**Two-axis sun tracker with two spectroradiometers**

**Who and why**
- We run solar measurement stations for plant owners and build our own field equipment. Crews need a tracker that measures the direct sun's spectrum, visible and near infrared, all day and unattended.
- Need: 60 a year.

**What it must do**
- Find the sun from time and place, also after cloud.
- Azimuth 360°, elevation -15° to +95°, slewing at 3°/s.
- Drive torque 60 N m on each axis. Carry 30 kg on each side, balanced about the elevation axis.
- Hold both instruments within 0.1° of the sun in still air.
- Each instrument sees a field of 5° at most, full angle, from the centre of its sensor.

**What it must fit**
- Our spectrometer modules: 150 × 110 × 50 mm, 1.9 kg; and 70 × 56 × 40 mm, 0.45 kg.
- Mains 100 to 240 V, 25 W at most for the tracker without its spectrometers; RS-232 data line.
- Bare concrete pads, which may be drilled for M12 at most.

**Size and mass**
- Inside a circle of 1.8 m in every position.
- Elevation axis 0.9 to 1.2 m above the ground, for service while standing.
- 90 kg at most without extra payload; no single lift over 25 kg.

**Environment**
- -40 to +50 °C, IP65, wind up to 40 m/s.

**Cost**
- Build cost under €9,000, without the spectrometer modules.

**Shop and suppliers**
- Our workshop welds, mills, turns, prints plastics and assembles electronics. Regular suppliers do foundry work, forging, moulding, extrusion, sheet metal, spinning, gear cutting, plating and coating.

**Design reasoning**

**What the loads ask**

Torque sizes the drives, but bending sizes the stand. With 30 kg on one side only, at the 378 mm that the larger instrument needs, the head sees 30 × 9.81 × 0.378 = 111 N m. At 40 m/s the wind presses with 980 Pa. I take 0.42 m² of drag area, an estimate, which gives 412 N at about the height of the elevation axis.

That axis lies 1,021 mm up. The wind's tipping moment is 420 N m; 76 kg on feet 680 mm out resists with 746 N × 0.34 m = 254 N m. To stand free, the feet would have to go out to about 1.13 m, a circle of more than 2.2 m, and I have 1.8 m. So each leg gets a 14 mm hole for an M12 anchor, 300 mm out. The windward anchor then pulls (420 - 254)/0.64 = 0.26 kN.

**Two motors that want the same place**

For 0.1° I want no backlash. A worm is cheap but has play, and its motor sticks out sideways. A strain wave gear is coaxial and drives the shaft directly. Size 25 at 160 : 1 is rated 67 N m. A NEMA 23 stepper gives about 0.72 N m while it runs at 1.28 A, so the joint gets 0.72 × 160 × 0.65 - 3 = 72 N m against the 60 needed. One sixteenth-step is 1.8/16/160 = 0.0007°, and 3°/s is only 80 rpm at the motor.

The cost aim makes both joints one cartridge: round cover, crossed roller bearing, shaft, gear and motor, built on the bench and slid into the housing. It also rules out encoders. Each axis homes on a slotted sensor, and a four-quadrant sun sensor trims the pointing.

If the axes crossed, the upright azimuth motor would stand where the elevation motor lies. Stacking them makes the head taller. I move the elevation axis 65 mm forward instead, which leaves 65 - 56.4 = 8.6 mm between the motors.

**Turning the far arm**

The elevation motor now blocks the axis between the arms. A second drive at the far end costs another gear set and would fight the first. A through-shaft needs the motor beside it, with a belt or gears. I pass a yoke round the motor: a crank, a steel tie that is a 72° sector of thick tube, and a stub to the far arm. The tie has radii of 47 and 61 mm, between the gear case at 46 and the housing wall at 63. At 30 N m it carries 30/0.054 = 556 N.

Both ends have bearings that fix the shaft along its axis, so a rigid yoke would load them whenever the aluminium housing shrinks round the steel tie. Three 0.5 mm spring leaves join tie and stub: stiff in torsion, soft along the axis.

The tie is also the elevation's hard stop, 3° past each end. Azimuth needs more than one turn between its stops, so a loose ring sits between a finger on the fixed shaft and the drive's posts. The head stops at 185° each way. At 72 N m the finger takes 72/0.0415 = 1.7 kN.

No cable passes through a joint. A slip ring costs money and wears; instead all sockets turn in azimuth, and the site's leads need slack for 370°. The sun sensor's cable and the instruments' leads pass the elevation axis outside, in loops.

**Instruments that balance their own tubes**

The field fixes the collimator. A 44 mm aperture, 541 mm ahead of the diffuser, gives 2 × atan(22/541) = 4.7°. Such a tube is front-heavy, so the shelves lie 122 mm behind the axis and the instruments offset their tubes. About 15 N m of unbalance remains at the horizon by estimate.

Each bracket is a 12 mm upright plate with a shelf. At the zenith, 30 kg on the large shelf bends its root with 295 N × 0.2065 m = 61 N m. Edge screws alone, 6 mm above the shelf's lower face, would have to pull 10 kN. Two gussets, 80 mm deep, lengthen that lever to 86 mm and bring it down to 0.7 kN. The plates are 6061; steel of the same thickness would add about 32 kg to an estimated 17 kg and break the 90 kg limit. Push and pull screws between the shelf and a tilt plate align each instrument, by a pinhole and target on its tube.

A heavier payload takes an instrument's place. Laid straight on the shelves, 60 kg would ask up to 60 × 9.81 × 0.122 = 72 N m, over the gear's 67. So the tilt plate is also the payload seat. A kit in the box holds three M8 studs a side, 130 mm long, with nuts and washers. They go into the pull screws' threads and hold the plate with its face 25 to 105 mm above the shelf, and the load is screwed on in the pillars' place. If its centre lies 17 to 97 mm above its foot, it comes onto the elevation axis. At the horizon each stud bends with 98 N × 0.095 m/2 = 4.7 N m, or about 175 MPa, and stainless A4-80 yields at 600.

**A stand in liftable pieces**

A welded tripod is one bulky lift. Mine is three legs folded from 4 mm S235, bolted together by bent straps and braces. The column is 60.3 × 3.6 mm pipe. At its foot, one-sided payload, the head's forward offset and wind add up to about 387 N m, or 387,000/8,580 = 45 MPa.

**Processes at sixty a year**

The head's housing has two drum ends, a neck, a rear opening and an antenna well. Milled from solid it is mostly chips; welded, it distorts and has long seams to seal. Die casting cannot pay for its tool. I sand cast it in A356 with walls of 5 to 6 mm and 1° of draft, and mill the openings. The instrument hoods are spun from 3 mm aluminium, since a press tool isn't worth it for one of each size per tracker. Plates are cut by laser and then milled where they seat; round parts are turned, with related seats in one chucking. The small tray for the receiver's lead is printed in nylon, as it has to follow a curved clearance.

Bearings, gear sets, motors, feet, sockets, supply and optics are bought.

**Sealing and power**

Each output has a lip seal, each cover an O-ring; the rear plate and antenna cover lie on sponge gaskets. A membrane vent evens out the pressure. At 1.6 A two slewing motors would take about 30 W, so only one axis slews at a time. Even so, 15 W for it, 60 × 0.0524/0.65 = 4.8 W more against the full 60 N m, 3.5 W for the resting one and 1.5 W for the rest would make 29 W at the inlet, if the supply is 85% efficient. I set the running current a fifth lower, to 1.28 A, which brings the inlet to (0.64 × 15 + 4.8 + 3.5 + 1.5)/0.85 = 23 W.

**Assembly and service**

The stand is bolted up first. Both cartridges slide into the housing, the far cover closes the drum, and the board brackets go in from behind. The head is bolted on from below, then the brackets, instruments and collimators. For cleaning the dome, three screws release a collimator whole. The rear plate and antenna cover have service loops in their leads.

**Check against the brief**

- Torque 60 N m: met by calculation, 72 N m available at each joint; the gear's 67 N m rating also covers it. At -40 °C to be tested: the gear must keep 55% efficiency, 0.72 × 160 × 0.55 - 3 = 60 N m, and stiff grease may take it below that. If so, the gear needs a thinner grease or the joint a stronger motor before release.
- Payload 30 kg a side: to be tested. The drives can turn it when its seat brings it onto the elevation axis, as brackets and seats alone leave up to 18 N m by estimate, but the roller bearings' moment rating is still to be confirmed. A load whose centre lies more than 97 mm above its foot stays out of balance, by 60 × 9.81 × 0.01 = 6 N m for each 10 mm with both sides loaded. There are no holes for counterweights, so this stays open: the buyer must say whether such loads will come, and if they do, the tilt plates need those holes.
- Travel and speed: met, 360° and -15° to +95°, at 3°/s.
- Finding the sun: GPS time and place, with the sun sensor as trim; to be tested.
- Pointing 0.1°: to be tested. The sun sensor sits on the driven arm. I estimate that the far arm lags by 0.03 to 0.05° at a full 30 N m.
- Field 5°: met, 4.7° from the diffuser's centre.
- Modules: met, 199 and 103 mm corner to corner over their ears, in round rooms of 230 and 116 mm. Pads: met, with M12 anchors. Mains voltage: met, the supply takes 100 to 240 V. RS-232: met, by a socket on the rear plate. Power: met by calculation, 23 W at full torque. It must still be measured, as a supply less than 19.4/25 = 78% efficient would draw over 25 W. The instruments are supplied through their own sockets.
- Circle 1.8 m: met. At the horizon the larger collimator's outer edge is 672 mm forward and 426 mm aside, so it sweeps 1.59 m.
- Axis height: met, 1,021 mm where 900 to 1,200 is asked.
- Mass: met by estimate, 76 kg; the heaviest lift is the head, about 16.5 kg, as long as the stand is carried in pieces. Bolted up, the stand is over 25 kg.
- IP65 and -40 to +50 °C: to be tested.
- Wind 40 m/s: missed without power, otherwise to be tested; by estimate the anchored stand holds, with 45 of S235's 235 MPa in its column and 0.26 kN on an M12 anchor. Without power, friction and detent hold about 19 N m, and a storm may swing the arms to their stops. They could crush a hand, so each motor needs a spring-applied brake. Its torque and room have to be worked out, as behind the elevation motor there is only the stub's 32 mm bore, and open it may take only the 3.5 W that the resting motor then saves.
- Cost: not costed, so €9,000 isn't shown to be kept; the full parts list, brakes included, must be priced before release. The shared cartridge, the single elevation drive, and the lack of encoders and slip ring serve it; brakes and payload studs add to it.

**Arms still without brakes**

The model that follows has no brakes yet, and they hold up release. It shows the instruments in place, so the payload studs with their nuts and washers are neither drawn nor listed in it.

design.py (build123d, millimetres) builds the pieces and their assembly, and ends with product, the parts list, where each made piece names the folder of its shop programs. Its other words: bodies: what moves as one, the first standing still; joins: how the copies of a body hold; joints: a tree, each at 0 in the pose drawn; stops: copies that meet at the end of a range; couples: gears, screws, belts and cables; followers: pushed along until they touch; cables: drawn only; order: each copy with the way it comes from, and how far; show: about six seconds of the product at work; pushed: stays until it is moved on; carries: the load of its use; yearly: how many are made in a year; spec: the ratings, loads, sizes and flows of such a product; drives: what moves each axis; tools: tool points with their payload; unit: two parts of one bought reducer or screw. Part 1 of 4:

FILE: design.py
"""Two-axis sun tracker on a braced tripod, with two spectroradiometers and their collimators."""

import functools
import math
from typing import NamedTuple

from build123d import *


# ---- Pose and axes
ELEVATION, LOWEST, HIGHEST = 58.5, -15, 95
AZIMUTH, SWEEP = 16, 180  # from the head's origin, and its range each way
LEG_ANGLES = (-76, 44, 164)
HUB_TOP, COLUMN_TOP = 455, 855
ZENITH_UP, ZENITH_AHEAD = 166, 65
RATIO = 160

# ---- Threads and fits
PITCH = {2: 0.4, 3: 0.5, 4: 0.7, 5: 0.8, 6: 1, 8: 1.25, 12: 1.75, 16: 2}
CLEAR = {2: 2.4, 3: 3.4, 4: 4.5, 5: 5.5, 6: 6.6, 8: 9}
CAP_HEAD = {2: 3.8, 3: 5.5, 4: 7, 5: 8.5, 6: 10, 8: 13}
COUNTERBORE = {3: 6.5, 4: 8, 5: 10, 6: 11}
HEX_KEY = {2: 1.5, 3: 2.5, 4: 3, 5: 4, 6: 5, 8: 6}
SUNK_HEAD = 2.24  # diameters across a head of ISO 10642
PLAY, GEAR_PLAY = 0.02, 0.01  # off the radius of a pilot, and of the pilots and bearing seats that centre a gear's cup in its ring
DOWEL_GRIP, DOWEL_SLIP = 0.02, 0.03  # off the diameter of a hole that holds a dowel, and on one that slides over a dowel
LEAD = -0.5  # a negative corner size is a chamfer
FACE_CORD, FACE_GROOVE = 2, (2.8, 1.5)  # an O-ring in a face is squeezed by 25%
FOAM_T, FOAM_W, REBATE = 2, 4, (4.5, 1.4)  # a sponge gasket is squeezed by 30% when its cover lies on metal
SEAL_T, SEAL_PROUD = 1, 0.25  # a sealing washer or a socket's gasket as fitted, and how much thicker its rubber is when free

# ---- Tripod
LEG_T, LEG_BEND, LEG_FLANGE = 4, 4, 48
LEG_ROOT, LEG_TIP, LEG_BOTTOM, TOE_TOP, LEG_SLOPE = 4, 698, 103, 149, 25
WINDOW_IN, WINDOW_OUT, WINDOW_SILL = 62, 542, 162
RAFTER_START = 64
FOOT_AT, FOOT_HOLE, FOOT_SLOT, FOOT_BLOCK_H = (680, 24), 17, 22, 20
FOOT_D, FOOT_TOP, FOOT_HEX_TOP = 80, 210, 32  # the lock nut rests on the hexagon until the stand is level, and is then run up against the block
ANCHOR_AT, ANCHOR_HOLE = (300, 24), 14  # for an M12 anchor bolt in each leg's bottom flange
HUB_BOLT_X, HUB_BOLT_Z = 28, (165, 244, 323, 402)
STRAP_T, STRAP_BEND, STRAP_REACH, STRAP_Z = 3, 3, 43, (113, 432)
BRACE_T, BRACE_BEND, BRACE_FLANGE, BRACE_Z = 3, 3, 48, (112, 159)
BRACE_KNEE, BRACE_END, BRACE_BOLT, BRACE_RELIEF = 470, 533, (502, 133), 8
CAP_T, CAP_R, CAP_HALF = 6, 64, 56  # under the column's flange
COLUMN_D, COLUMN_WALL, COLUMN_SOCKET, COLUMN_SUNK = 60.3, 3.6, 60.5, 4
BASE_FLANGE_D, BASE_FLANGE_T, BASE_BOLT_R, BASE_BOLT_A = 140, 8, 52, 30
TOP_FLANGE_T = 8
LEG_TOP = HUB_TOP - BASE_FLANGE_T - CAP_T

# ---- Housing, about the azimuth axis at the height of the zenith axis
DRUM_R, WALL, DRAFT, CAST_FILLET = 68, 5, 1, 2.5
RIM_R, RIM_T, DRUM_END, SEAT_R = 75, 14, 127, 62
BOX_HALF, ROOM_HALF = 114, 108
BACK, BACK_FLANGE_T, BACK_HALF = 87, 14, (120, 75)
BACK_SCREWS = [(x, z) for x in (-115.5, 0, 115.5) for z in (-70.5, 0, 70.5) if x or z]
BACK_PLATE_T, ROOM_CORNER, WELL_CORNER = 4, 6, 10
LUG_HALF, LUG_OUT, LUG_H, LUG_HOLES = 26, 85, 20, (-15, 15)
BOSS_D, BOSS_TOP, BOSSES = 16, 83, [(x, y) for x in (-100, 100) for y in (-45, 55)]
PAD_Y, PAD_SIDE, PAD_TOP, WELL_SIDE, WELL_FLOOR = -88, 89, 75, 62, 15
LID_SIDE, LID_T, LID_SCREW, LID_SUNK, LID_DISH_D, GPS_SIZE, GPS_SUNK = 88, 7, 37, 3.5, 36, (34, 34, 8), 2
TRAY_WALL, TRAY_GAP, TRAY_DEPTH, TRAY_RIM, TRAY_FLOOR_R = 1.5, 1.5, 33, (3, 1.2), 63.5  # hangs in the well by its rim, inside the gasket
GPS_LEAD_D, GPS_LEAD_X, GPS_PLUG_AT = 2.5, -20, (-4, -10)
LEVEL_FACE, LEVEL_Z, LEVEL_SIZE, LEVEL_SCREW, LEVEL_SUNK, LEVEL_NOSE = -129.5, 61, (44, 14, 16), 16, 3, (11, 12)
VIAL, VIAL_SUNK, VIAL_FLANGE, VIAL_SCREW_R, VIAL_CORD, VIAL_GAP = (10, 6), 3, (10.5, 1.5), 8, 1.5, 1.2  # the O-ring under the vial
SIDE_SCREW_Y, SIDE_SCREW_Z, SIDE_FACE = 52, (-18, 37), 111.5
SOCKET_X, SOCKET_Y, SOCKET_Z, SOCKET_PAD_D, SOCKET_THREAD, SOCKET_IN = 88, 50, -71, 30, (20, 1.5), 20
KEY_FLAT, KEY_PLAY = 0.9, 0.2  # a flat on a socket's or the fuse holder's thread keeps it from turning in its hole
VENT_AT, VENT_PAD_D, VENT_THREAD = (94, 14), 20, (12, 1.5)
LAMP_Z, LAMP_THREAD, FUSE_Z, FUSE_THREAD, FUSE_IN = (34, 49), (8, 0.75), 10, (12, 1), 30
LAMP_R, LAMP_IN, LAMP_NUT, FUSE_NUT = 5.5, 14, (10, 2.5), (15, 4)  # the nuts, across flats and high
SERIAL_Z, SERIAL_HOLE, SERIAL_SCREW, SERIAL_SIDE = -25, 19, 11.5, 30
RIB_DEPTH, CAP_RIBS, PLUG_RIBS = 0.5, 48, 30  # the grips of the serial socket's cap and of the plug's ring
BACK_WASHER = (2.15, 4.5, 0, 0.8)

# ---- Joint cartridge: z runs inward from the housing's end face
COVER_T, COVER_NOSE, SPIGOT_TOP = 7.5, 1.5, 12
COVER_PLAY = 0.08  # lets the idle cover find the line of the driven one before it is tightened
COVER_SCREW_R, EIGHT = 69, range(0, 360, 45)
COVER_DOWEL_D, COVER_DOWEL_A = 3, 22.5
ORING_CORD, ORING_R, ORING_GROOVE = 2.5, 60, (3, 6.4)
SEAL_R, SEAL_Z, SEAL_GRIP = (29, 36), (-8, 0), (0.5, 0.15)  # the grip of its lip and of its rim
BEARING_R, BEARING_SPLIT, BEARING_Z = (17.5, 47.5), (29.5, 37), (5, 20)  # crossed roller bearing RU66
FLANGE_SCREW_R, BEARING_SCREW_R, BEARING_SUNK = 22.5, 41.5, 4.4  # its inner ring is tapped for eight M4, its outer ring counterbored
PILOT_LENGTH, SHAFT_SCREW_R, SHAFT_SCREW_A, SHAFT_SUNK = 6, 11.5, (55, 125, 235, 305), 6.5  # flange and shaft are drawn together through its bore
SHAFT_DOWEL_D, SHAFT_DOWEL_R, SHAFT_DOWEL_IN = 5, 12, 10
FLANGE_R, FLANGE_Z, FLANGE_PILOT_R, FLANGE_RECESS = 60, (-24.5, -12.5), 30, 7  # one pattern on all three flanges
FACE_RING_R = 33
FLANGE_BOLT_R, SIX, FLANGE_DOWEL_D = 50, range(30, 390, 60), 6
SHAFT_R, COLLAR_R, SHAFT_COLLAR, SHAFT_END = 20, 30, 28, 50
STUB_BORE_R, STUB_FLOOR = 16, 40
FLAG_T, FLAG_R, FLAG_CUT_R, FLAG_TRACK, FLAG_LOW_R, FLAG_PLAY = 1, 42, 38.5, (35, 37.6), 34, 0.15
CRANK_T, CRANK_R, CRANK_SCREW_R, CRANK_DOWEL_D, CRANK_DOWEL_IN = 10, 31.5, 25.5, 4, 7
MIDDLE, DIP = (LOWEST + HIGHEST) / 2, 8  # at the middle elevation the tie points so far below the front, and clears the receiver's lead
LIMIT_A, STOP_A = ((HIGHEST - LOWEST) / 2 + past for past in (1.5, 3))  # from the middle of the range
TIE_R, TIE_HALF, TIE_LENGTH, TIE_SCREW_A, TIE_DOWEL_A, TIE_DOWEL_D, TIE_DOWEL_IN = (47, 61), 36, 124, (-27, 0, 27), (-13.5, 13.5), 4, 8.5
LEAF_T, LEAVES, LEAF_CLAMP_T = 0.5, 3, 6
POST_SIZE, POST_R, POST_A, POST_SCREW, POST_DOWEL, POST_DOWEL_D = (10, 30), 54, 112, 10, 4, 3  # angles of posts and sensors count from the tie's middle place
PLATE_Z, GEAR_R, CASE_SPIGOT_R, CASE_BORE_R, CASE_SUNK = (40, 50), 46, 34, 32, 1.5
PILOT_BEARING_R, PILOT_BEARING_Z = 26, (41.5, 48.5)  # ball bearing 6808: it slides on a g6 journal, so the roller bearing alone fixes the shaft; its H7 seat has closed at -40 C
BALL_TRACK_R, BALL_D, BALL_PLAY = 23, 3.2, 0.03
SHOULDER_R, CASE_LIP_TOP = 24, 51  # the plate's shoulder and the case's lip keep its outer ring
SPLINE_R, SPLINE_Z, GEAR_SCREW_R = (31.5, 42.5), (74, 84), 37.5  # strain wave set, size 25
GEAR_SCREW_A, GEAR_SUNK = [a + 22.5 for a in EIGHT], 2.5  # the screws end 1.5 inside the drive plate
CUP_SCREW_R, CUP_PILOT_R, CUP_FLOOR, WAVE_HUB, WAVE_SCREW_Z, WAVE_SCREW_A = 15, 10, 54.5, 61.5, 70.5, (0, 90)
MOTOR_Z, MOTOR_SIDE, MOTOR_LENGTH, MOTOR_HOLES, MOTOR_PILOT_D = 94, 56.4, 56, 47.14, 38.1  # NEMA 23
MOTOR_SHAFT_D, MOTOR_SHAFT_OUT, MOTOR_FLAT, MOTOR_FLANGE, MOTOR_PLUG = 8, 30, 3.5, 5, (-36, 48)
SENSORS = ((180, 51.5), (145, 55), (215, 55))  # angle and radius of origin sensor and both limit sensors; the azimuth's end sensor takes the last seat
SENSOR_HOLE, SENSOR_FOOT, SENSOR_TOP = 9.5, 22, 42
OVERTRAVEL, FINGER_HALF, DOG_HALF, DOG_R, FINGER_T = 5, 16, 6, (36, 47), 3.4  # the azimuth's stops lie so many degrees past its range
STOP_BOSS_R, STOP_RING_R, STOP_PLAY, STOP_LIFT, STOP_FILLET = 29, 32.5, 0.1, 0.3, 3.5
HORN_R, HORN_W, VANE_R, VANE_A, VANE_Z = 59, 12, 42.5, 35, (0.4, 1.4)
GUARD_T, GUARD_BORE_R, GUARD_DRAIN = 16, 61, 3
SPACER_R, SPACER_T, SPACER_NOSE_R = 72, 8, 10
NECK_END = -(ZENITH_UP + FLANGE_Z[0])
CRANK_Z = SHAFT_COLLAR + FLAG_T
CRANK_LAG = MIDDLE + DIP
FLAG_ORIGIN = SENSORS[0][0] - MIDDLE  # from the crank's dowel
DOG_SWEEP = SWEEP - FINGER_HALF - DOG_HALF  # the stop ring's turn on its hub, each way
RING_SWING = SWEEP + OVERTRAVEL - DOG_SWEEP  # and between the posts
TIE_MID = sum(TIE_R) / 2
TIE_END = 2 * DRUM_END - CRANK_Z - CRANK_T - TIE_LENGTH  # from the idle end
LEAF_Z = TIE_END - LEAVES * LEAF_T

# ---- Electrics
SHELF_Y, BRACKET_T, BRACKET_BEND, BRACKET_IN, BRACKET_BACK, BRACKET_Z = 33, 3, 4, 6, 62, (-42, 50)
BOARD_T, STANDOFF_D, STANDOFF_H, CLINCH_D = 1.6, 4.2, 10, 5.4  # standoffs, nuts and earth stud are self-clinching
CONTROLLER_SIZE, CONTROLLER_AT, CONTROLLER_HOLES = (90, 84), (-52, 4), [(x, y) for x in (-40, 40) for y in (-37, 37)]
DRIVER_SIZE, DRIVER_AT, DRIVER_HOLES = (56, 54), (66, 10), [(x, y) for x in (-23, 23) for y in (-22, 22)]
PLUG_PITCH, PLUG_H, PLUG_T = 2.5, 9.8, 5.7  # JST XH
POWER_PITCH, POWER_PIN_D, POWER_PLUG_H = 3.96, 1.7, 16.5  # JST VH for the 24 V inlet: the only plug of two ways, and it fits no other header
CONTROLLER_PLUGS = {"J1": (2, -28, -35, 0), "J2": (10, -39, 15, 90), "J3": (10, -39, -15, 90), "J4": (3, -16, -36, 0), "J5": (3, 3, 36, 0), "J6": (3, 15, 36, 0),
                    "J7": (3, 27, 36, 0), "J8": (4, -22, 36, 0), "J9": (6, 24, -36, 0), "J10": (7, 2, -36, 0), "J13": (3, 39, -10, 90)}  # ways, x, y, turn
DRIVER_PLUGS = {"J1": (10, 0, 21, 0), "J2": (4, 0, -21, 0)}
SUPPLY_SIZE, SUPPLY_AT, SUPPLY_SCREWS = (51, 78, 28), (39, 9), (-27.5, 27.5)
TERMINAL_X, TERMINAL_SIZE, TERMINAL_MOUTH = (-19, -9.5, 0, 9.5, 19), (13, 20), 10
EARTH_X, EARTH_Y, EARTH_Z, EARTH_BOSS, EARTH_SPOT, EARTH_STUD = (62, 44), 74, -54, (10, 16), (12, 2), (-30, -52)
CLIP_BORE, CLIP_STAND = 6, 5
ROOF_CLIPS, FLOOR_CLIP, PLATE_CLIPS = ((GPS_LEAD_X, -45), (15, -12)), (76, -10), ((40, SERIAL_Z), (40, sum(LAMP_Z) / 2))

# ---- Arms: x along the zenith axis, z toward the sun
PLATE_T, CHEEK_IN = 12, DRUM_END - FLANGE_Z[0] + SPACER_T
CHEEK_TOP, CHEEK_BOTTOM, CHEEK_ARC = 80, -220, 95
CHEEK_PATCH, CHEEK_GROOVE, GROOVE_PLAY = 45, 3, 0.3  # the groove that seats the shelf
CHEEK_SCREW_R, CHEEK_SCREW_A = 66, (-33, 17, 60, 120, 163, 213)
GUSSET_Y, GUSSET_DOWN, GUSSET_OUT, GUSSET_SUNK = (-102, 102), (16, 66), (50, 105), 6.5  # its screws, below the shelf and out from the cheek
GUSSET_SIZE, GUSSET_ENDS = (120, 80), (20, 22)
SHELF_TOP = -122
TILT_T, PULL_A, PUSH_IN, SUPPORT_A, BASE_PILOT_R = 10, (-90, 30, 150), 22, (-150, -30, 90), 20
HOOD_T, HOOD_BEND, HOOD_HOLE, HOOD_SCREW_A, BASE_FLOOR = 3, 2, 40.5, range(30, 390, 60), 10
FLUTE_W, FLUTE_R, FLUTE_A = 14, 145, [a for a in range(0, 360, 10) if a not in (0, 110, 180, 250, 280, 290)]
PORT_THREAD, PORT_PITCH, PORT_FLAT, PORT_SCREW, PORT_SIDE, DRYER_R, RIM_VIAL_A = 16, 1.5, 1.6, 9.5, 25, 13, 110
DOME_RING_R, DOME_RING_T, DOME_SCREW_R, DOME_R, DIFFUSER_R, DOME_SPIGOT, DOME_BORE_R = 38, 8, 27.5, 22, 10, 8, 7
BREATHER_D, BREATHER_R, BREATHER_A = 2.4, 13.5, (0, 180)  # the dome breathes dried air past the diffuser; the shutter's top keeps their light out
SHUTTER_SIZE, GUIDE_POST, GUIDE_D, NIPPLE = (32, 15), (12, 45), 3, (8, 5)  # the shutter stands on the spectrometer, so the hood lifts off alone
PROCESSOR_SIZE, PROCESSOR_X, PROCESSOR_SCREW, EAR = (22, 50, 12), -22, 20, (8, 3)
SUPPORT_T, SUPPORT_FOOT, SUPPORT_FILLET, SUPPORT_IN, SUPPORT_SCREWS = 25, 30, 4.5, 44, (53, 68)
PILLAR_D, PILLAR_H, PILLAR_THREAD = 12, 60, 16
TUBE_PLATE_R, TUBE_PLATE_T, TUBE_HUB, TUBE_SEAT, TUBE_PLATE_HOLE_R = 79, 16, (42, 12), 6, 28
TUBE_R, TUBE_WALL, TUBE_LENGTH = 36, 2, 530
TUBE_PITCH, TUBE_RELIEF = 1, (0.3, 2)  # the tube is screwed down and locked on its seat, which keeps the baffles in; the collimator comes off whole
TUBE_IN = TUBE_PLATE_T + TUBE_HUB[1] - TUBE_SEAT
RING_R, RING_T, RING_SCREW_R, RING_SET_A, SIGHT_AT, APERTURE_R, APERTURE_T = 48, 8, 42, (0, 120, 240), 62, 22, 4
RING_PLAY, CLAMP_R, CLAMP_SLIT, CLAMP_SCREW, CLAMP_SEAT = 0.3, 45, 1, 41, 7
BAFFLE_R, BAFFLE_T, SLEEVE_WALL = (20, 33.5), 1, 1.5
SLEEVE_LENGTH = (TUBE_LENGTH - 3 * BAFFLE_T) / 4 - 0.1
SUN_AT, SUN_FLANGE, SUN_R, SUN_SEAM, SUN_BARREL, SUN_BOSS = (-226, -152), (18, 6), 15, 26, (16, 20), (7.5, 1.5)
SUN_BALL, SUN_SCREW_R, SUN_SCREW_A = 6, 11, (90, 210, 330)  # three screws aim the sensor on a ball
SUN_SPIGOT, SUN_WELL, SUN_THROAT, SUN_ROOF = (12, 6), (12, 21), 16, 16.5
SUN_PINHOLE, SUN_WINDOW = 4, (10, 2)  # the pinhole gives a field of 15 degrees each way
CELL_D, CELL_H, CELL_HEADER, CELL_TAB = 15.3, 4, 1, 0.8  # TO-8 can
SUN_GAP = math.sqrt(2) * SUN_BALL - 3 * SUNK_HEAD  # the ball lies in two countersinks for M3
GLAND_THREAD, GLAND_Z, GLAND_SPOT, GLAND_OUT = (10, 1), 17, (16, 2.4), 18


class Arm(NamedTuple):
    side: int
    reach: float  # from the head's middle to the tube's axis
    half: float  # half the width of cheek and shelf
    crown: float  # half the flat on the cheek's top
    shelf_screws: tuple
    gap: float  # between shelf and tilt plate
    tilt_r: float
    pull_r: float
    base_r: float
    base_h: float
    room_r: float
    port_a: float
    dryer_a: float
    vial_r: float
    fix_r: float
    fix_d: int
    hood_r: float
    brim_r: float
    hood_screw_r: float
    hood_screw_d: int
    shoulder: float  # where the hood's cone starts
    crown_r: float
    hood_top: float
    bench: tuple  # the spectrometer inside
    support_r: float
    knee: tuple  # a support leg's outer radius, the height of its knee, the radius of its shoulder
    target: float  # the target ring below the tube's mouth

    tilt_top = property(lambda a: SHELF_TOP + a.gap + TILT_T)
    base_top = property(lambda a: a.tilt_top + a.base_h)
    floor = property(lambda a: a.tilt_top + BASE_FLOOR)
    bench_top = property(lambda a: a.floor + a.bench[2])
    shutter_z = property(lambda a: a.hood_top - DOME_SPIGOT - 1)
    post_z = property(lambda a: a.shutter_z - SHUTTER_SIZE[1] - GUIDE_POST[1])
    seal_r = property(lambda a: a.hood_r + HOOD_BEND + 1)
    plate_z = property(lambda a: a.hood_top + DOME_RING_T + 2)  # rain drains by the gap
    mouth = property(lambda a: a.plate_z + TUBE_SEAT + TUBE_LENGTH)
    wall = property(lambda a: a.side * (CHEEK_IN + PLATE_T - a.reach))  # the cheek's outer face
    root = property(lambda a: a.wall - a.side * CHEEK_GROOVE)


LARGE = Arm(-1, 378, 178, 50, (-150, -75, 0, 75, 150), 12, 178, 165, 150, 40, 115, 285, 250, 143, 143, 6, 122, 137, 132, 4, 12, 76, 57, (150, 110, 50), 163, (147, 50, 95), 175)
SMALL = Arm(1, 336, 145, 29, (-122, 0, 122), 3, 125, 111, 90, 32, 58, 290, 60, 83.5, 83, 5, 65, 78, 74, 3, -5, 48, 13, (70, 56, 40), 116, (103, 38, 82), 147)
ARMS = (LARGE, SMALL)


# ---- Drawing aids

def polar(r, angle):
    return r * math.cos(math.radians(angle)), r * math.sin(math.radians(angle))


def tan(angle):
    return math.tan(math.radians(angle))


def outline(*corners):
    """A closed outline; a third number rounds that corner, or chamfers it if it is negative."""
    with BuildSketch() as sketch:
        Polygon(*[c[:2] for c in corners], align=None)
        for x, y, size in (c for c in corners if len(c) == 3):
            corner = sketch.vertices().sort_by_distance((x, y, 0))[0]
            fillet(corner, size) if size > 0 else chamfer(corner, -size)
    return sketch.sketch


def wedge(start, end, r=150):
    """All that lies between two angles."""
    return outline((0, 0), *[polar(r, start + (end - start) * k / 4) for k in range(5)])


def sector(radii, start, end):
    with BuildSketch() as sketch:
        Circle(radii[1])
        Circle(radii[0], mode=Mode.SUBTRACT)
        add(wedge(start, end), mode=Mode.INTERSECT)
    return sketch.sketch


def keyed(d):
    """A round with a flat toward +y; a hole for it is KEY_PLAY larger."""
    with BuildSketch() as sketch:
        Circle(d / 2)
        with Locations((0, d / 2 - KEY_FLAT)):
            Rectangle(d, d, align=(Align.CENTER, Align.MIN), mode=Mode.SUBTRACT)
    return sketch.sketch


def profile(*corners):
    """An outline of radii and heights, to be revolved about z."""
    return Plane.XZ * outline(*corners)


def around(r, angles, z=0, down=False):
    """Places on a circle, facing up or down."""
    return [Rot(0, 0, a) * Pos(r, 0, z) * Rot(180 * down, 0, 0) for a in angles]


def radial(r, angles, z):
    """Places on a cylinder, facing outward."""
    return [Rot(0, 0, a) * Pos(r, 0, z) * Rot(0, 90, 0) for a in angles]


def facing(way, points):
    """Places that face along a direction."""
    return [Plane(p, z_dir=way).location for p in points]


def sink(steps, places):
    """Cuts a hole, given as radii and depths, at each place."""
    corners = [(0, 0, -steps[0][1]), *[(r, 0, -depth) for r, depth in steps], (0, 0, -steps[-1][1])]
    tool = Solid.revolve(Face(Wire.make_polygon(list(dict.fromkeys(corners)))), 360, Axis.Z)
    with Locations(*places):
        add(tool, mode=Mode.SUBTRACT)


def plain(d, depth):
    return [(d / 2, 0), (d / 2, depth)]


def blind(d, depth, drill, deeper):
    """A tapped or reamed hole, and the rest of the drilled hole under it."""
    return [*plain(d, depth), (drill / 2, depth), (drill / 2, depth + deeper), (0, depth + deeper + 0.18 * drill)]


def tapped(d, depth):
    return blind(d, depth, round(d - PITCH[d] + 0.01, 1), 1.6 * PITCH[d])


def reamed(d, depth):
    return blind(d - DOWEL_GRIP, depth, d - 0.2, 1)


def counterbored(d, depth, seat):
    return [*plain(COUNTERBORE[d], seat), (CLEAR[d] / 2, seat), (CLEAR[d] / 2, depth)]


def countersunk(d, depth):
    return [(SUNK_HEAD * d / 2, 0), (CLEAR[d] / 2, (SUNK_HEAD * d - CLEAR[d]) / 2), (CLEAR[d] / 2, depth)]


def drilled(d, depth):
    return [*plain(d, depth), (0, depth + 0.18 * d)]


def face_groove(inner, z, into):
    """Cuts the groove for an O-ring of that inner radius; into is the way into the metal, 1 or -1."""
    with BuildSketch() as groove:
        Circle(inner + FACE_GROOVE[0])
        Circle(inner, mode=Mode.SUBTRACT)
    extrude(Pos(0, 0, z) * groove.sketch, FACE_GROOVE[1], Z * into, mode=Mode.SUBTRACT)


def ribs(r, count, bottom, top):
    """Cuts a straight grip into a round of that radius."""
    with BuildSketch() as grooves:
        with PolarLocations(r, count):
            RegularPolygon(RIB_DEPTH, 4)
    extrude(Pos(0, 0, bottom) * grooves.sketch, top - bottom, Z, mode=Mode.SUBTRACT)


def flap(start, end, out, toward, t, radius, angle, length):
    """Bends a flange from a sheet's edge; start and end lie on the face that becomes the bend's inside."""
    start, out, toward = Vector(start), Vector(out), Vector(toward)
    at = lambda r, a: start + toward * (radius - polar(r, a)[0]) + out * polar(r, a)[1]
    leg = out * polar(length, angle)[0] + toward * polar(length, angle)[1]
    inner, outer = at(radius, angle), at(radius + t, angle)
    arcs = [Edge.make_three_point_arc(at(r, 0), at(r, angle / 2), at(r, angle)) for r in (radius, radius + t)]
    lines = [Edge.make_line(*ends) for ends in ((inner, inner + leg), (inner + leg, outer + leg), (outer + leg, outer), (at(radius + t, 0), start))]
    add(Solid.extrude(Face(Wire(arcs + lines)), Vector(end) - start))


UP = (Align.CENTER, Align.CENTER, Align.MIN)
DOWN = (Align.CENTER, Align.CENTER, Align.MAX)
X, Y, Z = Vector(1, 0, 0), Vector(0, 1, 0), Vector(0, 0, 1)


# ---- Tripod

def rafter(x):
    """The height at which the leg's sloping flange leaves its web."""
    return TOE_TOP + (LEG_TIP + LEG_T - x) * tan(LEG_SLOPE) - (LEG_BEND + LEG_T) / polar(1, LEG_SLOPE)[0]


LEG_SILL = LEG_BOTTOM + LEG_BEND + LEG_T
RAFTER_END = LEG_TIP - polar(LEG_BEND + LEG_T, LEG_SLOPE)[1]
RAFTER_OUT = Vector(polar(1, LEG_SLOPE)[1], 0, polar(1, LEG_SLOPE)[0])
RAFTER_SLOT = Plane((FOOT_AT[0], FOOT_AT[1], rafter(FOOT_AT[0]) + (LEG_BEND + LEG_T / 2) / RAFTER_OUT.Z), Y.cross(RAFTER_OUT), RAFTER_OUT)


def leg_web():
    ridge = LEG_TIP - (LEG_TOP - rafter(LEG_TIP)) / tan(LEG_SLOPE)
    with BuildSketch() as web:
        add(outline((LEG_ROOT, LEG_SILL), (LEG_TIP, LEG_SILL), (LEG_TIP, rafter(LEG_TIP)), (ridge, LEG_TOP), (LEG_ROOT, LEG_TOP)))
        add(outline((WINDOW_IN, WINDOW_SILL, 3), (WINDOW_OUT, WINDOW_SILL, 2), (WINDOW_IN, WINDOW_SILL + (WINDOW_OUT - WINDOW_IN) * tan(LEG_SLOPE), 3)), mode=Mode.SUBTRACT)
        with Locations(BRACE_BOLT, *[(HUB_BOLT_X, z) for z in HUB_BOLT_Z]):
            Circle(CLEAR[8] / 2, mode=Mode.SUBTRACT)
    return web.sketch


def make_leg():
    """A triangular frame of angle section, folded from one blank"""
    face, length = LEG_T / 2, LEG_FLANGE - LEG_BEND - LEG_T
    with BuildPart() as leg:
        extrude(Plane.XZ * leg_web(), face, both=True)
        flap((LEG_ROOT, face, LEG_SILL), (LEG_TIP, face, LEG_SILL), -Z, Y, LEG_T, LEG_BEND, 90, length)
        flap((RAFTER_START, face, rafter(RAFTER_START)), (RAFTER_END, face, rafter(RAFTER_END)), RAFTER_OUT, Y, LEG_T, LEG_BEND, 90, length)
        sink(plain(FOOT_HOLE, LEG_T), [Pos(*FOOT_AT, LEG_BOTTOM + LEG_T)])
        sink(plain(ANCHOR_HOLE, LEG_T), [Pos(*ANCHOR_AT, LEG_BOTTOM + LEG_T)])
        with BuildSketch(RAFTER_SLOT):
            SlotOverall(FOOT_SLOT, FOOT_HOLE)
        extrude(amount=LEG_T, both=True, mode=Mode.SUBTRACT)
    return leg.part


def make_leg_cap():
    with BuildPart() as cap:
        with BuildSketch():
            Circle(CAP_R)
            add(outline((LEG_ROOT, 0, 2), polar(3 * CAP_R, -CAP_HALF), polar(3 * CAP_R, CAP_HALF)), mode=Mode.INTERSECT)
        extrude(amount=CAP_T)
        sink(plain(CLEAR[8], CAP_T), around(BASE_BOLT_R, (-BASE_BOLT_A, BASE_BOLT_A), CAP_T))
    return cap.part


def make_toe_plate():
    with BuildPart() as toe:
        with BuildSketch():
            RectangleRounded(LEG_FLANGE, TOE_TOP - LEG_BOTTOM, 1, align=Align.MIN)
        extrude(amount=LEG_T)
    return toe.part


def make_foot_block():
    with BuildPart() as block:
        with Locations((LEG_TIP + LEG_T - FOOT_AT[0], -LEG_T / 2 - FOOT_AT[1])):
            Box(LEG_FLANGE, LEG_FLANGE, FOOT_BLOCK_H, align=(Align.MAX, Align.MIN, Align.MAX))
        sink(plain(16, FOOT_BLOCK_H), [Pos()])
    return block.part


def on_leg(x, y, side):
    """A point of a leg's own plan, seen from the line midway between two legs."""
    return Vector(x, -side * y).rotate(Axis.Z, side * 60)


def make_hub_strap():
    near, far = LEG_T / 2, LEG_T / 2 + STRAP_T
    apex = lambda y: (y / polar(1, 60)[1], 0)
    tip = lambda y, side: tuple(on_leg(STRAP_REACH, y, side))[:2]
    with BuildPart() as strap:
        section = outline((*apex(near), STRAP_BEND + STRAP_T), tip(near, -1), tip(far, -1), (*apex(far), STRAP_BEND), tip(far, 1), tip(near, 1))
        extrude(Pos(0, 0, STRAP_Z[0]) * section, STRAP_Z[1] - STRAP_Z[0], Z)
        for side in (-1, 1):
            sink(plain(CLEAR[8], STRAP_T), facing(on_leg(0, 1, side), [on_leg(HUB_BOLT_X, far, side) + Z * z for z in HUB_BOLT_Z]))
    return strap.part


BRACE_CORNER = on_leg(BRACE_KNEE, LEG_T / 2, 1)
BRACE_SETBACK = (BRACE_BEND + BRACE_T) * tan(15)
BRACE_EAVE = BRACE_Z[1] - BRACE_BEND - BRACE_T


def make_brace():
    """An angle section whose ends are bent to lie on the legs' webs."""
    x, half, edge = BRACE_CORNER.X, BRACE_CORNER.Y - BRACE_SETBACK, BRACE_CORNER.Y - BRACE_RELIEF
    wide = BRACE_FLANGE - BRACE_BEND - BRACE_T
    with BuildPart() as brace:
        with Locations((x, 0, BRACE_Z[0])):
            Box(BRACE_T, 2 * half, BRACE_EAVE - BRACE_Z[0], align=(Align.MIN, Align.CENTER, Align.MIN))
        flap((x, -edge, BRACE_EAVE), (x, edge, BRACE_EAVE), Z, -X, BRACE_T, BRACE_BEND, 90, wide)
        for side in (-1, 1):
            mitre = outline((x - BRACE_BEND, side * edge), (x - BRACE_BEND - wide, side * edge), (x - BRACE_BEND - wide, side * (edge - wide * tan(60))))
            extrude(Pos(0, 0, BRACE_Z[1]) * mitre, BRACE_T, -Z, mode=Mode.SUBTRACT)
            flap((x + BRACE_T, side * half, BRACE_Z[0]), (x + BRACE_T, side * half, BRACE_EAVE), Y * side, X, BRACE_T, BRACE_BEND, 30, BRACE_END - BRACE_KNEE - BRACE_SETBACK)
            sink(plain(CLEAR[8], BRACE_T), facing(on_leg(0, 1, side), [on_leg(BRACE_BOLT[0], LEG_T / 2 + BRACE_T, side) + Z * BRACE_BOLT[1]]))
    return brace.part


def make_column():
    with BuildPart() as column:
        with BuildSketch():
            Circle(COLUMN_D / 2)
            Circle(COLUMN_D / 2 - COLUMN_WALL, mode=Mode.SUBTRACT)
        extrude(amount=COLUMN_TOP - TOP_FLANGE_T - HUB_TOP + 2 * COLUMN_SUNK)
    return column.part


def make_base_flange():
    with BuildPart() as flange:
        with BuildSketch():
            Circle(BASE_FLANGE_D / 2)
            Circle(COLUMN_SOCKET / 2, mode=Mode.SUBTRACT)
        extrude(amount=BASE_FLANGE_T)
        sink(plain(CLEAR[8], BASE_FLANGE_T), around(BASE_BOLT_R, [a - BASE_BOLT_A for a in (0, 120, 240)], BASE_FLANGE_T))
        sink(plain(8, BASE_FLANGE_T), around(BASE_BOLT_R, [a + BASE_BOLT_A for a in (0, 120, 240)], BASE_FLANGE_T))
    return flange.part


def make_top_flange():
    pilot = FLANGE_PILOT_R - PLAY
    with BuildPart() as flange:
        revolve(profile((COLUMN_SOCKET / 2, -TOP_FLANGE_T, LEAD), (FLANGE_R, -TOP_FLANGE_T, LEAD), (FLANGE_R, 0, LEAD), (pilot, 0), (pilot, 2.5, LEAD), (0, 2.5),
                        (0, COLUMN_SUNK - TOP_FLANGE_T), (COLUMN_SOCKET / 2, COLUMN_SUNK - TOP_FLANGE_T)))
        sink(plain(CLEAR[8], TOP_FLANGE_T), around(FLANGE_BOLT_R, SIX))
        sink(plain(FLANGE_DOWEL_D + 0.2, TOP_FLANGE_T), around(FLANGE_BOLT_R, [0]))
    return flange.part


def make_levelling_foot():
    with BuildPart() as foot:
        revolve(profile((0, 0), (FOOT_D / 2, 0, 1), (FOOT_D / 2, 5, 2), (29, 7, 4), (17, 20, 3), (10, 22), (10, 24), (8, 24), (8, FOOT_TOP, 4), (0, FOOT_TOP)))
        with BuildSketch(Plane.XY.offset(22)):
            RegularPolygon(11, 6, major_radius=False)
        extrude(amount=FOOT_HEX_TOP - 22)
    return foot.part


# ---- Housing and its covers

NECK = Plane((0, 0, NECK_END), -Y, Z).location
DRIVEN_END = Plane((-DRUM_END, -ZENITH_AHEAD, 0), -Y, X).location
IDLE_END = Plane((DRUM_END, -ZENITH_AHEAD, 0), -Y, -X).location
OPENINGS = (NECK, DRIVEN_END, IDLE_END)
BACK_OPENING, WELL_OPENING = (2 * ROOM_HALF, 2 * (DRUM_R - WALL), ROOM_CORNER), (WELL_SIDE, WELL_SIDE, WELL_CORNER)
WELL_RIM = (WELL_SIDE + 2 * TRAY_RIM[0], WELL_SIDE + 2 * TRAY_RIM[0], WELL_CORNER + TRAY_RIM[0])
PADS = [(-SOCKET_X, SOCKET_Y, SOCKET_PAD_D), (SOCKET_X, SOCKET_Y, SOCKET_PAD_D), (*VENT_AT, VENT_PAD_D)]
PAD_T = WALL - DRUM_R - SOCKET_Z
VIAL_SEAT = Pos(0, -LEVEL_NOSE[1], LEVEL_SIZE[2] / 2)
LID_SCREWS = [(x, y) for x in (-LID_SCREW, LID_SCREW) for y in (-LID_SCREW, LID_SCREW)]


def widened(opening, by):
    with BuildSketch() as sketch:
        RectangleRounded(opening[0] + 2 * by, opening[1] + 2 * by, opening[2] + by)
    return sketch.sketch


def drafted(half, high, radius):
    """A rectangle that narrows up and down from the parting."""
    narrow = half - high * tan(DRAFT)
    return outline((half, 0), (narrow, high, radius), (-narrow, high, radius), (-half, 0), (-narrow, -high, radius), (narrow, -high, radius))


def inside_corners(body, where):
    """The hollow edges whose middles lie where that holds."""
    sides = {}
    for face in body.faces():
        for edge in face.edges():
            sides.setdefault(edge, []).append(face)
    normals = {edge: [face.normal_at(edge @ 0.5) for face in faces] for edge, faces in sides.items() if len(faces) == 2 and where(edge @ 0.5)}
    return [edge for edge, (a, b) in normals.items() if a.dot(b) < 0.97 and body.is_inside(edge @ 0.5 + (a - b).normalized() * 0.2)]


@functools.cache
def housing_outside(stock=0):
    """The casting's outer body, parted at the zenith axis, with stock on the faces that are machined."""
    inner, lean = DRUM_END - RIM_T, RIM_R * tan(DRAFT)
    with BuildPart() as body:
        extrude(Plane.XZ.offset(ZENITH_AHEAD) * drafted(BOX_HALF, DRUM_R, 4), BACK + ZENITH_AHEAD - 1, Y)
        end = DRUM_END + stock
        revolve(Pos(0, -ZENITH_AHEAD) * outline((-end, 0), (-end, -RIM_R), (-inner, -RIM_R, 2), (1 - inner, -DRUM_R, 3), (inner - 1, -DRUM_R, 3), (inner, -RIM_R, 2), (end, -RIM_R), (end, 0)),
                Axis((0, -ZENITH_AHEAD, 0), X))
        with BuildPart() as back_flange:
            extrude(Plane.XZ.offset(-BACK - stock) * drafted(BACK_HALF[0] + lean, BACK_HALF[1], 4), 2 * BACK_FLANGE_T, -Y)
            front = BACK - BACK_FLANGE_T
            extrude(Plane.YZ * outline((front, 0), (front + lean, -RIM_R), (2 * BACK, -RIM_R), (2 * BACK, RIM_R), (front + lean, RIM_R)), DRUM_END, both=True, mode=Mode.INTERSECT)
        revolve(profile((0, NECK_END - stock), (RIM_R, NECK_END - stock), (RIM_R, NECK_END + RIM_T, 2), (DRUM_R, NECK_END + RIM_T + 2, 3), (DRUM_R, WALL - DRUM_R), (0, WALL - DRUM_R)))
        lug = outline((-LUG_HALF, -LUG_OUT, 3), (LUG_HALF, -LUG_OUT, 3), (LUG_HALF, -SEAT_R + 5), (-LUG_HALF, -SEAT_R + 5))
        extrude(Pos(0, 0, NECK_END - stock) * lug, LUG_H + stock, Z)
        with BuildSketch():
            with Locations((0, PAD_Y)):
                RectangleRounded(PAD_SIDE, PAD_SIDE, 6)
        extrude(amount=PAD_TOP + stock, taper=DRAFT)
        with Locations(*[(x, y, DRUM_R - 1) for x, y in BOSSES]):
            Cone(BOSS_D / 2 + 0.4, BOSS_D / 2 - stock / 40, BOSS_TOP - DRUM_R + 1 + stock, align=UP)
        for x, y, d in PADS:
            with Locations(*facing(-Z, [(x, y, 1 - DRUM_R)])):
                Cone(d / 2 + 0.1, d / 2 - stock / 40, 1 - DRUM_R - SOCKET_Z + stock, align=UP)
        for where in (lambda p: p.Y > DRUM_R + 2 and p.Z > -RIM_R, lambda p: abs(p.X) < ROOM_HALF + 2):  # the back flange; pads, bosses, neck and lug
            fillet(inside_corners(body.part, where), CAST_FILLET)
    return body.part


@functools.cache
def housing_room(past=0):
    """The hollow, open at both drum ends, the neck, the back and the antenna well."""
    r = DRUM_R - WALL
    with BuildPart() as room:
        with BuildSketch(Plane.XZ.offset(ZENITH_AHEAD)):
            RectangleRounded(*BACK_OPENING)
        extrude(amount=BACK + ZENITH_AHEAD + past, dir=Y)
        end, inner, seat = DRUM_END + past, DRUM_END - RIM_T, SEAT_R
        revolve(Pos(0, -ZENITH_AHEAD) * outline((-end, 0), (-end, -seat), (-inner, -seat), (4 - inner, -r), (inner - 4, -r), (inner, -seat), (end, -seat), (end, 0)), Axis((0, -ZENITH_AHEAD, 0), X))
        revolve(profile((0, NECK_END - past), (seat, NECK_END - past), (seat, NECK_END + RIM_T), (r, NECK_END + RIM_T + 4), (r, -r / 2), (0, -r / 2)))
        with BuildSketch(Plane.XY.offset(WELL_FLOOR)):
            with Locations((0, PAD_Y)):
                RectangleRounded(*WELL_OPENING)
        extrude(amount=PAD_TOP - WELL_FLOOR + past)
        with BuildSketch(Plane.XZ.offset(-EARTH_Y - EARTH_SPOT[1])):  # the earth bosses stand on the floor
            with Locations(*[(x, -r) for x in EARTH_X]):
                SlotCenterToCenter(2 * (r + EARTH_Z), EARTH_BOSS[0], 90)
        extrude(amount=EARTH_BOSS[1], mode=Mode.SUBTRACT)
        fillet([e for e in room.edges(Select.LAST) if abs(e.center().Z + r) < 0.01], 2)
    return room.part


def make_housing():
    with BuildPart() as housing:
        add(housing_outside())
        add(housing_room(), mode=Mode.SUBTRACT)
        for opening in OPENINGS:
            sink([(SEAT_R + 1, 0), (SEAT_R, 1)], [opening * Rot(180, 0, 0)])
            sink(tapped(4, 8.2), [opening * p for p in around(COVER_SCREW_R, EIGHT, down=True)])
            sink(reamed(COVER_DOWEL_D, 6), [opening * p for p in around(COVER_SCREW_R, [COVER_DOWEL_A], down=True)])
        extrude(Plane.XZ.offset(-BACK) * widened(BACK_OPENING, REBATE[0]), REBATE[1], -Y, mode=Mode.SUBTRACT)
        extrude(Pos(0, PAD_Y, PAD_TOP) * widened(WELL_RIM, REBATE[0]), REBATE[1], -Z, mode=Mode.SUBTRACT)
        sink(plain(*EARTH_SPOT), facing(Y, [(x, EARTH_Y + EARTH_SPOT[1], EARTH_Z) for x in EARTH_X]))
        sink(tapped(4, 8.5), facing(Y, [(x, BACK, z) for x, z in BACK_SCREWS]))
        sink(tapped(4, 8.2), facing(Y, [(x, EARTH_Y, EARTH_Z) for x in EARTH_X]))
        sink(tapped(6, 11), [Pos(x, y, BOSS_TOP) for x, y in BOSSES])
        sink(tapped(3, 7.5), [Pos(x, PAD_Y + y, PAD_TOP) for x, y in LID_SCREWS])
        sink(tapped(6, 9), facing(-Y, [(x, -LUG_OUT, NECK_END + LUG_H / 2) for x in LUG_HOLES]))
        with Locations((0, LEVEL_FACE, LEVEL_Z - LEVEL_SIZE[2] / 2)):  # a flat for the level, and the ledge that it stands on
            Box(PAD_SIDE, WALL, PAD_TOP, align=(Align.CENTER, Align.MAX, Align.MIN), mode=Mode.SUBTRACT)
        sink(tapped(3, 6), facing(-Y, [(x, LEVEL_FACE, LEVEL_Z) for x in (-LEVEL_SCREW, LEVEL_SCREW)]))
        for side in (-1, 1):
            sink(counterbored(4, BOX_HALF - ROOM_HALF, BOX_HALF - SIDE_FACE), facing(X * side, [(side * BOX_HALF, SIDE_SCREW_Y, z) for z in SIDE_SCREW_Z]))
            extrude(Pos(side * SOCKET_X, SOCKET_Y, SOCKET_Z) * keyed(SOCKET_THREAD[0] + KEY_PLAY), PAD_T, Z, mode=Mode.SUBTRACT)
        sink(plain(VENT_THREAD[0], PAD_T), facing(-Z, [(*VENT_AT, SOCKET_Z)]))
    return housing.part


def make_back_plate():
    """Seen from behind, x runs against the housing's."""
    with BuildPart() as plate:
        with BuildSketch():
            RectangleRounded(2 * BACK_HALF[0], 2 * BACK_HALF[1], 4)
        extrude(amount=BACK_PLATE_T)
        sink(plain(CLEAR[4], BACK_PLATE_T), [Pos(x, z, BACK_PLATE_T) for x, z in BACK_SCREWS])
        extrude(Pos(-SOCKET_X, FUSE_Z) * keyed(FUSE_THREAD[0] + KEY_PLAY), BACK_PLATE_T, Z, mode=Mode.SUBTRACT)
        for d, z in ((SERIAL_HOLE, SERIAL_Z), *[(LAMP_THREAD[0] + KEY_PLAY, z) for z in LAMP_Z]):
            sink(plain(d, BACK_PLATE_T), [Pos(-SOCKET_X, z, BACK_PLATE_T)])
        sink(plain(3, BACK_PLATE_T), [Pos(-SOCKET_X, SERIAL_Z, BACK_PLATE_T) * p for p in square(SERIAL_SCREW)])
        sink(plain(4, BACK_PLATE_T), [Pos(*EARTH_STUD, BACK_PLATE_T)])
    return plate.part


def square(half, z=0):
    return [Pos(x, y, z) for x in (-half, half) for y in (-half, half)]


def gasket(opening):
    """Closed-cell silicone sponge with an adhesive back, as thick as it is cut."""
    with BuildPart() as part:
        with BuildSketch():
            add(widened(opening, REBATE[0] - 0.2))
            add(widened(opening, REBATE[0] - 0.2 - FOAM_W), mode=Mode.SUBTRACT)
        extrude(amount=FOAM_T)
    return part.part


def make_back_gasket():
    return gasket(BACK_OPENING)


def make_antenna_cover():
    with BuildPart() as lid:
        with BuildSketch():
            RectangleRounded(LID_SIDE, LID_SIDE, 4)
        extrude(amount=LID_T)
        chamfer(lid.edges().group_by(Axis.Z)[-1], 0.8)
        sink(plain(LID_DISH_D, 1), [Pos(0, 0, LID_T)])
        with BuildSketch():
            RectangleRounded(GPS_SIZE[0] + 4, GPS_SIZE[1] + 4, 4)
        extrude(amount=GPS_SUNK, mode=Mode.SUBTRACT)
        sink(counterbored(3, LID_T, LID_SUNK), square(LID_SCREW, LID_T))
    return lid.part


def make_antenna_gasket():
    return gasket(WELL_RIM)


def make_antenna_tray():
    """Holds the receiver's service loop and shuts the well off from the tie; the slot in its back grips the lead."""
    (rim, thick), top, drum = TRAY_RIM, TRAY_RIM[1] - REBATE[1], Pos(0, -ZENITH_AHEAD - PAD_Y, -PAD_TOP) * Rot(0, 90, 0)
    with BuildPart() as tray:
        extrude(Pos(0, 0, top) * widened(WELL_OPENING, rim - 0.3), thick, -Z)
        for wall, mode in ((0, Mode.ADD), (TRAY_WALL, Mode.SUBTRACT)):
            with BuildPart(mode=mode):
                extrude(Pos(0, 0, top) * widened(WELL_OPENING, -TRAY_GAP - wall), TRAY_DEPTH - wall, -Z)
                with Locations(drum):
                    Cylinder(TRAY_FLOOR_R + wall, WELL_SIDE, mode=Mode.SUBTRACT)
        with Locations((GPS_LEAD_X, -ZENITH_AHEAD - PAD_Y)):
            Box(GPS_LEAD_D, WELL_SIDE, TRAY_DEPTH, align=(Align.CENTER, Align.MIN, Align.MAX), mode=Mode.SUBTRACT)
    return tray.part


def make_level_holder():
    (wide, deep, high), (nose, ahead) = LEVEL_SIZE, LEVEL_NOSE
    with BuildPart() as holder:
        with BuildSketch() as plan:
            add(outline((-wide / 2, 0), (-wide / 2, -deep, 2), (wide / 2, -deep, 2), (wide / 2, 0)))
            with Locations((0, -ahead)):
                Circle(nose)
            fillet([v for v in plan.vertices() if abs(v.Y + deep) < 0.01 and abs(v.X) < nose], 2.5)
        extrude(amount=high / 2, both=True)
        sink(plain(VIAL[0] + 0.4, VIAL_SUNK), [VIAL_SEAT])
        sink(tapped(2, 6.5), [VIAL_SEAT * p for p in around(VIAL_SCREW_R, PULL_A)])
        sink(counterbored(3, deep, LEVEL_SUNK), facing(-Y, [(x, -deep, 0) for x in (-LEVEL_SCREW, LEVEL_SCREW)]))
    return holder.part


def make_level_vial():
    """Its flange floats on an O-ring, and is set by three screws until the bubble stays still while the head turns."""
    r, thick = VIAL_FLANGE
    with BuildPart() as vial:
        Cylinder(r, thick, align=UP)
        with Locations((0, 0, thick / 2)):
            Cylinder(VIAL[0] / 2, VIAL[1])
        sink(plain(CLEAR[2], thick), around(VIAL_SCREW_R, PULL_A, thick))
    return vial.part


# ---- Joint cartridge

POSTS = around(POST_R, (DIP - POST_A, DIP + POST_A))
SENSOR_SEATS = [Rot(0, 0, DIP + a) * Pos(r, 0) for a, r in SENSORS]
MOTOR_SCREWS = square(MOTOR_HOLES / 2)


def pairs(places, half, z):
    """Two places beside each, along its y."""
    return [place * Pos(0, y, z) for place in places for y in (-half, half)]

def make_bearing_cover():
    spigot, nose = SEAT_R - COVER_PLAY, -COVER_T - COVER_NOSE
    with BuildPart() as cover:
        revolve(profile((SEAL_R[1], nose, LEAD), (GUARD_BORE_R - PLAY, nose, LEAD), (GUARD_BORE_R - PLAY, -COVER_T), (RIM_R, -COVER_T, LEAD), (RIM_R, 0, LEAD), (spigot, 0),
                        (spigot, ORING_GROOVE[0]), (ORING_R, ORING_GROOVE[0]), (ORING_R, ORING_GROOVE[1]), (spigot, ORING_GROOVE[1]), (spigot, SPIGOT_TOP, -1),
                        (BEARING_R[1], SPIGOT_TOP, LEAD), (BEARING_R[1], BEARING_Z[0]), (BEARING_SPLIT[1], BEARING_Z[0]), (BEARING_SPLIT[1], BEARING_Z[0] - 1.5),
                        (SEAL_R[0] + 2, BEARING_Z[0] - 1.5), (SEAL_R[0] + 2, SEAL_Z[1]), (SEAL_R[1], SEAL_Z[1])))
        sink(counterbored(4, COVER_T, 4.5), around(COVER_SCREW_R, EIGHT, -COVER_T, down=True))
        sink(plain(COVER_DOWEL_D + 0.1, COVER_T), around(COVER_SCREW_R, [COVER_DOWEL_A]))
        sink(tapped(4, 10.6), around(BEARING_SCREW_R, GEAR_SCREW_A, BEARING_Z[0]))
        sink(tapped(5, 13.5), pairs(POSTS, POST_SCREW, SPIGOT_TOP))
        sink(reamed(POST_DOWEL_D, 5), pairs(POSTS, POST_DOWEL, SPIGOT_TOP))
        sink(tapped(3, 8), pairs(SENSOR_SEATS, SENSOR_HOLE, SPIGOT_TOP))
    return cover.part


def make_output_flange():
    face, back = FLANGE_Z
    floor, pilot, end = face + FLANGE_RECESS, BEARING_R[0] - PLAY, BEARING_Z[0] + PILOT_LENGTH
    with BuildPart() as flange:
        revolve(profile((0, floor), (FLANGE_PILOT_R, floor), (FLANGE_PILOT_R, face, LEAD), (FLANGE_R, face, LEAD), (FLANGE_R, back, LEAD), (SEAL_R[1] - 2, back), (SEAL_R[1] - 2, back + 3, LEAD),
                        (SEAL_R[0], back + 3), (SEAL_R[0], BEARING_Z[0], -1), (pilot, BEARING_Z[0]), (pilot, end, LEAD), (0, end)))
        face_groove(FACE_RING_R, face, 1)
        sink(plain(CLEAR[4], BEARING_Z[0] - floor), around(FLANGE_SCREW_R, EIGHT, BEARING_Z[0]))
        sink(counterbored(6, end - floor, SHAFT_SUNK), around(SHAFT_SCREW_R, SHAFT_SCREW_A, floor, down=True))
        sink(plain(SHAFT_DOWEL_D + DOWEL_SLIP, end - floor), around(SHAFT_DOWEL_R, [0], end))
        sink(plain(8, back - face), around(FLANGE_BOLT_R, SIX, back))
        sink(reamed(FLANGE_DOWEL_D, 8.5), around(FLANGE_BOLT_R, [0], face, down=True))
    return flange.part


def shaft_root():
    """The corners of a shaft's pilot in the bearing, and of the collar behind it."""
    pilot, end = BEARING_R[0] - PLAY, BEARING_Z[1] - PILOT_LENGTH
    return (0, end), (pilot, end, LEAD), (pilot, BEARING_Z[1]), (COLLAR_R, BEARING_Z[1], LEAD)


def root_holes():
    """For the screws from the flange, and for the dowel that lets it fit one way only."""
    end = BEARING_Z[1] - PILOT_LENGTH
    sink(tapped(6, 17), around(SHAFT_SCREW_R, SHAFT_SCREW_A, end, down=True))
    sink(reamed(SHAFT_DOWEL_D, SHAFT_DOWEL_IN), around(SHAFT_DOWEL_R, [0], end, down=True))


def make_drive_shaft():
    journal, cup, collar = SHAFT_R - GEAR_PLAY, CUP_PILOT_R - GEAR_PLAY, SHAFT_COLLAR - BEARING_Z[1]
    with BuildPart() as shaft:
        revolve(profile(*shaft_root(), (COLLAR_R, SHAFT_COLLAR, LEAD), (journal, SHAFT_COLLAR), (journal, SHAFT_END, LEAD), (cup, SHAFT_END), (cup, SHAFT_END + 3, LEAD), (0, SHAFT_END + 3)))
        root_holes()
        sink(plain(4, collar), around(CRANK_SCREW_R, [a + CRANK_LAG for a in GEAR_SCREW_A], SHAFT_COLLAR))
        sink(plain(CRANK_DOWEL_D - DOWEL_GRIP, collar), around(CRANK_SCREW_R, [CRANK_LAG], SHAFT_COLLAR))
        sink(tapped(5, 9), around(CUP_SCREW_R, EIGHT, SHAFT_END))
    return shaft.part


def make_idler_stub():
    """Reaches in to the motor's back, and is hollow round its shaft."""
    end = TIE_END + CRANK_T
    with BuildPart() as stub:
        revolve(profile(*shaft_root(), (COLLAR_R, LEAF_Z, LEAD), (SHAFT_R, LEAF_Z), (SHAFT_R, end, LEAD), (STUB_BORE_R, end), (STUB_BORE_R, STUB_FLOOR), (0, STUB_FLOOR)))
        root_holes()
        sink(tapped(4, 10), around(CRANK_SCREW_R, [a - CRANK_LAG for a in GEAR_SCREW_A], LEAF_Z))
        sink(reamed(CRANK_DOWEL_D, CRANK_DOWEL_IN), around(CRANK_SCREW_R, [-CRANK_LAG], LEAF_Z))
    return stub.part


def flag(rim, *gaps):
    with BuildPart() as disc:
        with BuildSketch():
            Circle(rim)
            Circle(SHAFT_R + FLAG_PLAY, mode=Mode.SUBTRACT)
            add(gaps, mode=Mode.SUBTRACT)
            with Locations(*around(CRANK_SCREW_R, [0, *GEAR_SCREW_A])):
                Circle(CRANK_DOWEL_D / 2 + FLAG_PLAY, mode=Mode.SUBTRACT)
        extrude(amount=FLAG_T)
    return disc.part


def make_flag_disc():
    """The rim interrupts both limit sensors within the range; the window's edge is the origin, and it is open below the horizon."""
    limit, origin = SENSORS[1][0] - LIMIT_A, SENSORS[0][0]
    return flag(FLAG_R, sector((FLAG_CUT_R, FLAG_R + 1), -limit, limit), sector(FLAG_TRACK, origin - STOP_A - 2, FLAG_ORIGIN))


def make_azimuth_flag():
    """Dark on one side of the origin and open on the other; its rim stays inside the end sensor's beam."""
    return flag(FLAG_CUT_R, sector((FLAG_LOW_R, FLAG_R), FLAG_ORIGIN - SWEEP, FLAG_ORIGIN))


def hub_holes():
    sink(countersunk(4, CRANK_T), around(CRANK_SCREW_R, GEAR_SCREW_A, CRANK_T))
    sink(plain(CRANK_DOWEL_D + 0.1, CRANK_T), around(CRANK_SCREW_R, [0], CRANK_T))


def make_flag_hub():
    """Clamps the leaves on the idler stub."""
    bore = SHAFT_R + 0.03
    with BuildPart() as hub:
        revolve(profile((bore, 0, LEAD), (CRANK_R, 0, LEAD), (CRANK_R, CRANK_T, LEAD), (bore, CRANK_T)))
        hub_holes()
    return hub.part


def lobed(r, *lobes):
    """A round with lobes on it, blended in at their roots."""
    with BuildSketch() as plan:
        Circle(r)
        add(lobes)
        fillet([v for v in plan.vertices() if abs(math.hypot(v.X, v.Y) - r) < 0.01 and abs(v.Y) > 0.01], STOP_FILLET)
    return plan.sketch


def stop_hub_section():
    bore, eave = SHAFT_R + 0.03, CRANK_T - FINGER_T
    return profile((bore, 0, LEAD), (STOP_BOSS_R, 0, -0.3), (STOP_BOSS_R, eave), (DOG_R[1], eave), (DOG_R[1], CRANK_T), (bore, CRANK_T))


def make_stop_hub():
    """Clamps the azimuth's flag on its shaft and carries the stop ring; its finger passes over the sensors, and meets the ring's dog."""
    with BuildPart() as hub:
        revolve(stop_hub_section())
        extrude(lobed(CRANK_R, sector((STOP_BOSS_R, HORN_R), FLAG_ORIGIN - FINGER_HALF, FLAG_ORIGIN + FINGER_HALF)), CRANK_T, Z, mode=Mode.INTERSECT)
        hub_holes()
    return hub.part


def make_stop_ring():
    """Turns loose on its hub, in grease. At either end of the azimuth the finger presses its dog, and a horn lies flat on a drive post.

    Its vane darkens the end sensor while it stands on the side of the positive end.
    """
    post, flank, edge = POST_A - RING_SWING, POST_SIZE[1] / 2, SENSORS[2][0]
    (under, over), top = VANE_Z, CRANK_T - FINGER_T - STOP_LIFT
    with BuildSketch() as fan:
        Circle(HORN_R)
        for side in (-1, 1):
            with Locations(Rot(0, 0, side * post) * Pos(0, -side * flank + side * HORN_R)):
                Rectangle(3 * HORN_R, 2 * HORN_R, mode=Mode.SUBTRACT)
        with BuildSketch(mode=Mode.SUBTRACT) as notch:  # between the horns
            Circle(HORN_R + HORN_W)
            Circle(DOG_R[1], mode=Mode.SUBTRACT)
            for side in (-1, 1):
                with Locations(Rot(0, 0, side * post) * Pos(0, -side * (flank + HORN_W) + side * HORN_R)):
                    Rectangle(3 * HORN_R, 2 * HORN_R, mode=Mode.SUBTRACT)
            fillet([v for v in notch.vertices() if abs(math.hypot(v.X, v.Y) - DOG_R[1]) < 0.01 and abs(v.Y) > 0.01], STOP_FILLET)
    with BuildPart() as ring:
        Cylinder(STOP_RING_R, top, align=UP)
        extrude(Pos(0, 0, under) * lobed(STOP_RING_R, fan.sketch), top - under, Z)
        extrude(Pos(0, 0, under) * lobed(STOP_RING_R, sector((STOP_BOSS_R, VANE_R), edge, edge + VANE_A)), over - under, Z)
        extrude(Pos(0, 0, top) * sector(DOG_R, -DOG_HALF, DOG_HALF), CRANK_T - top, Z)
        sink([(STOP_BOSS_R + STOP_PLAY + 0.5, 0), (STOP_BOSS_R + STOP_PLAY, 0.5), (STOP_BOSS_R + STOP_PLAY, top)], [Pos(0, 0, top)])
    return ring.part


def tie_holes(top, slip):
    sink(plain(CLEAR[6], top), around(TIE_MID, TIE_SCREW_A, top))
    sink(plain(TIE_DOWEL_D + slip, top), around(TIE_MID, TIE_DOWEL_A, top))
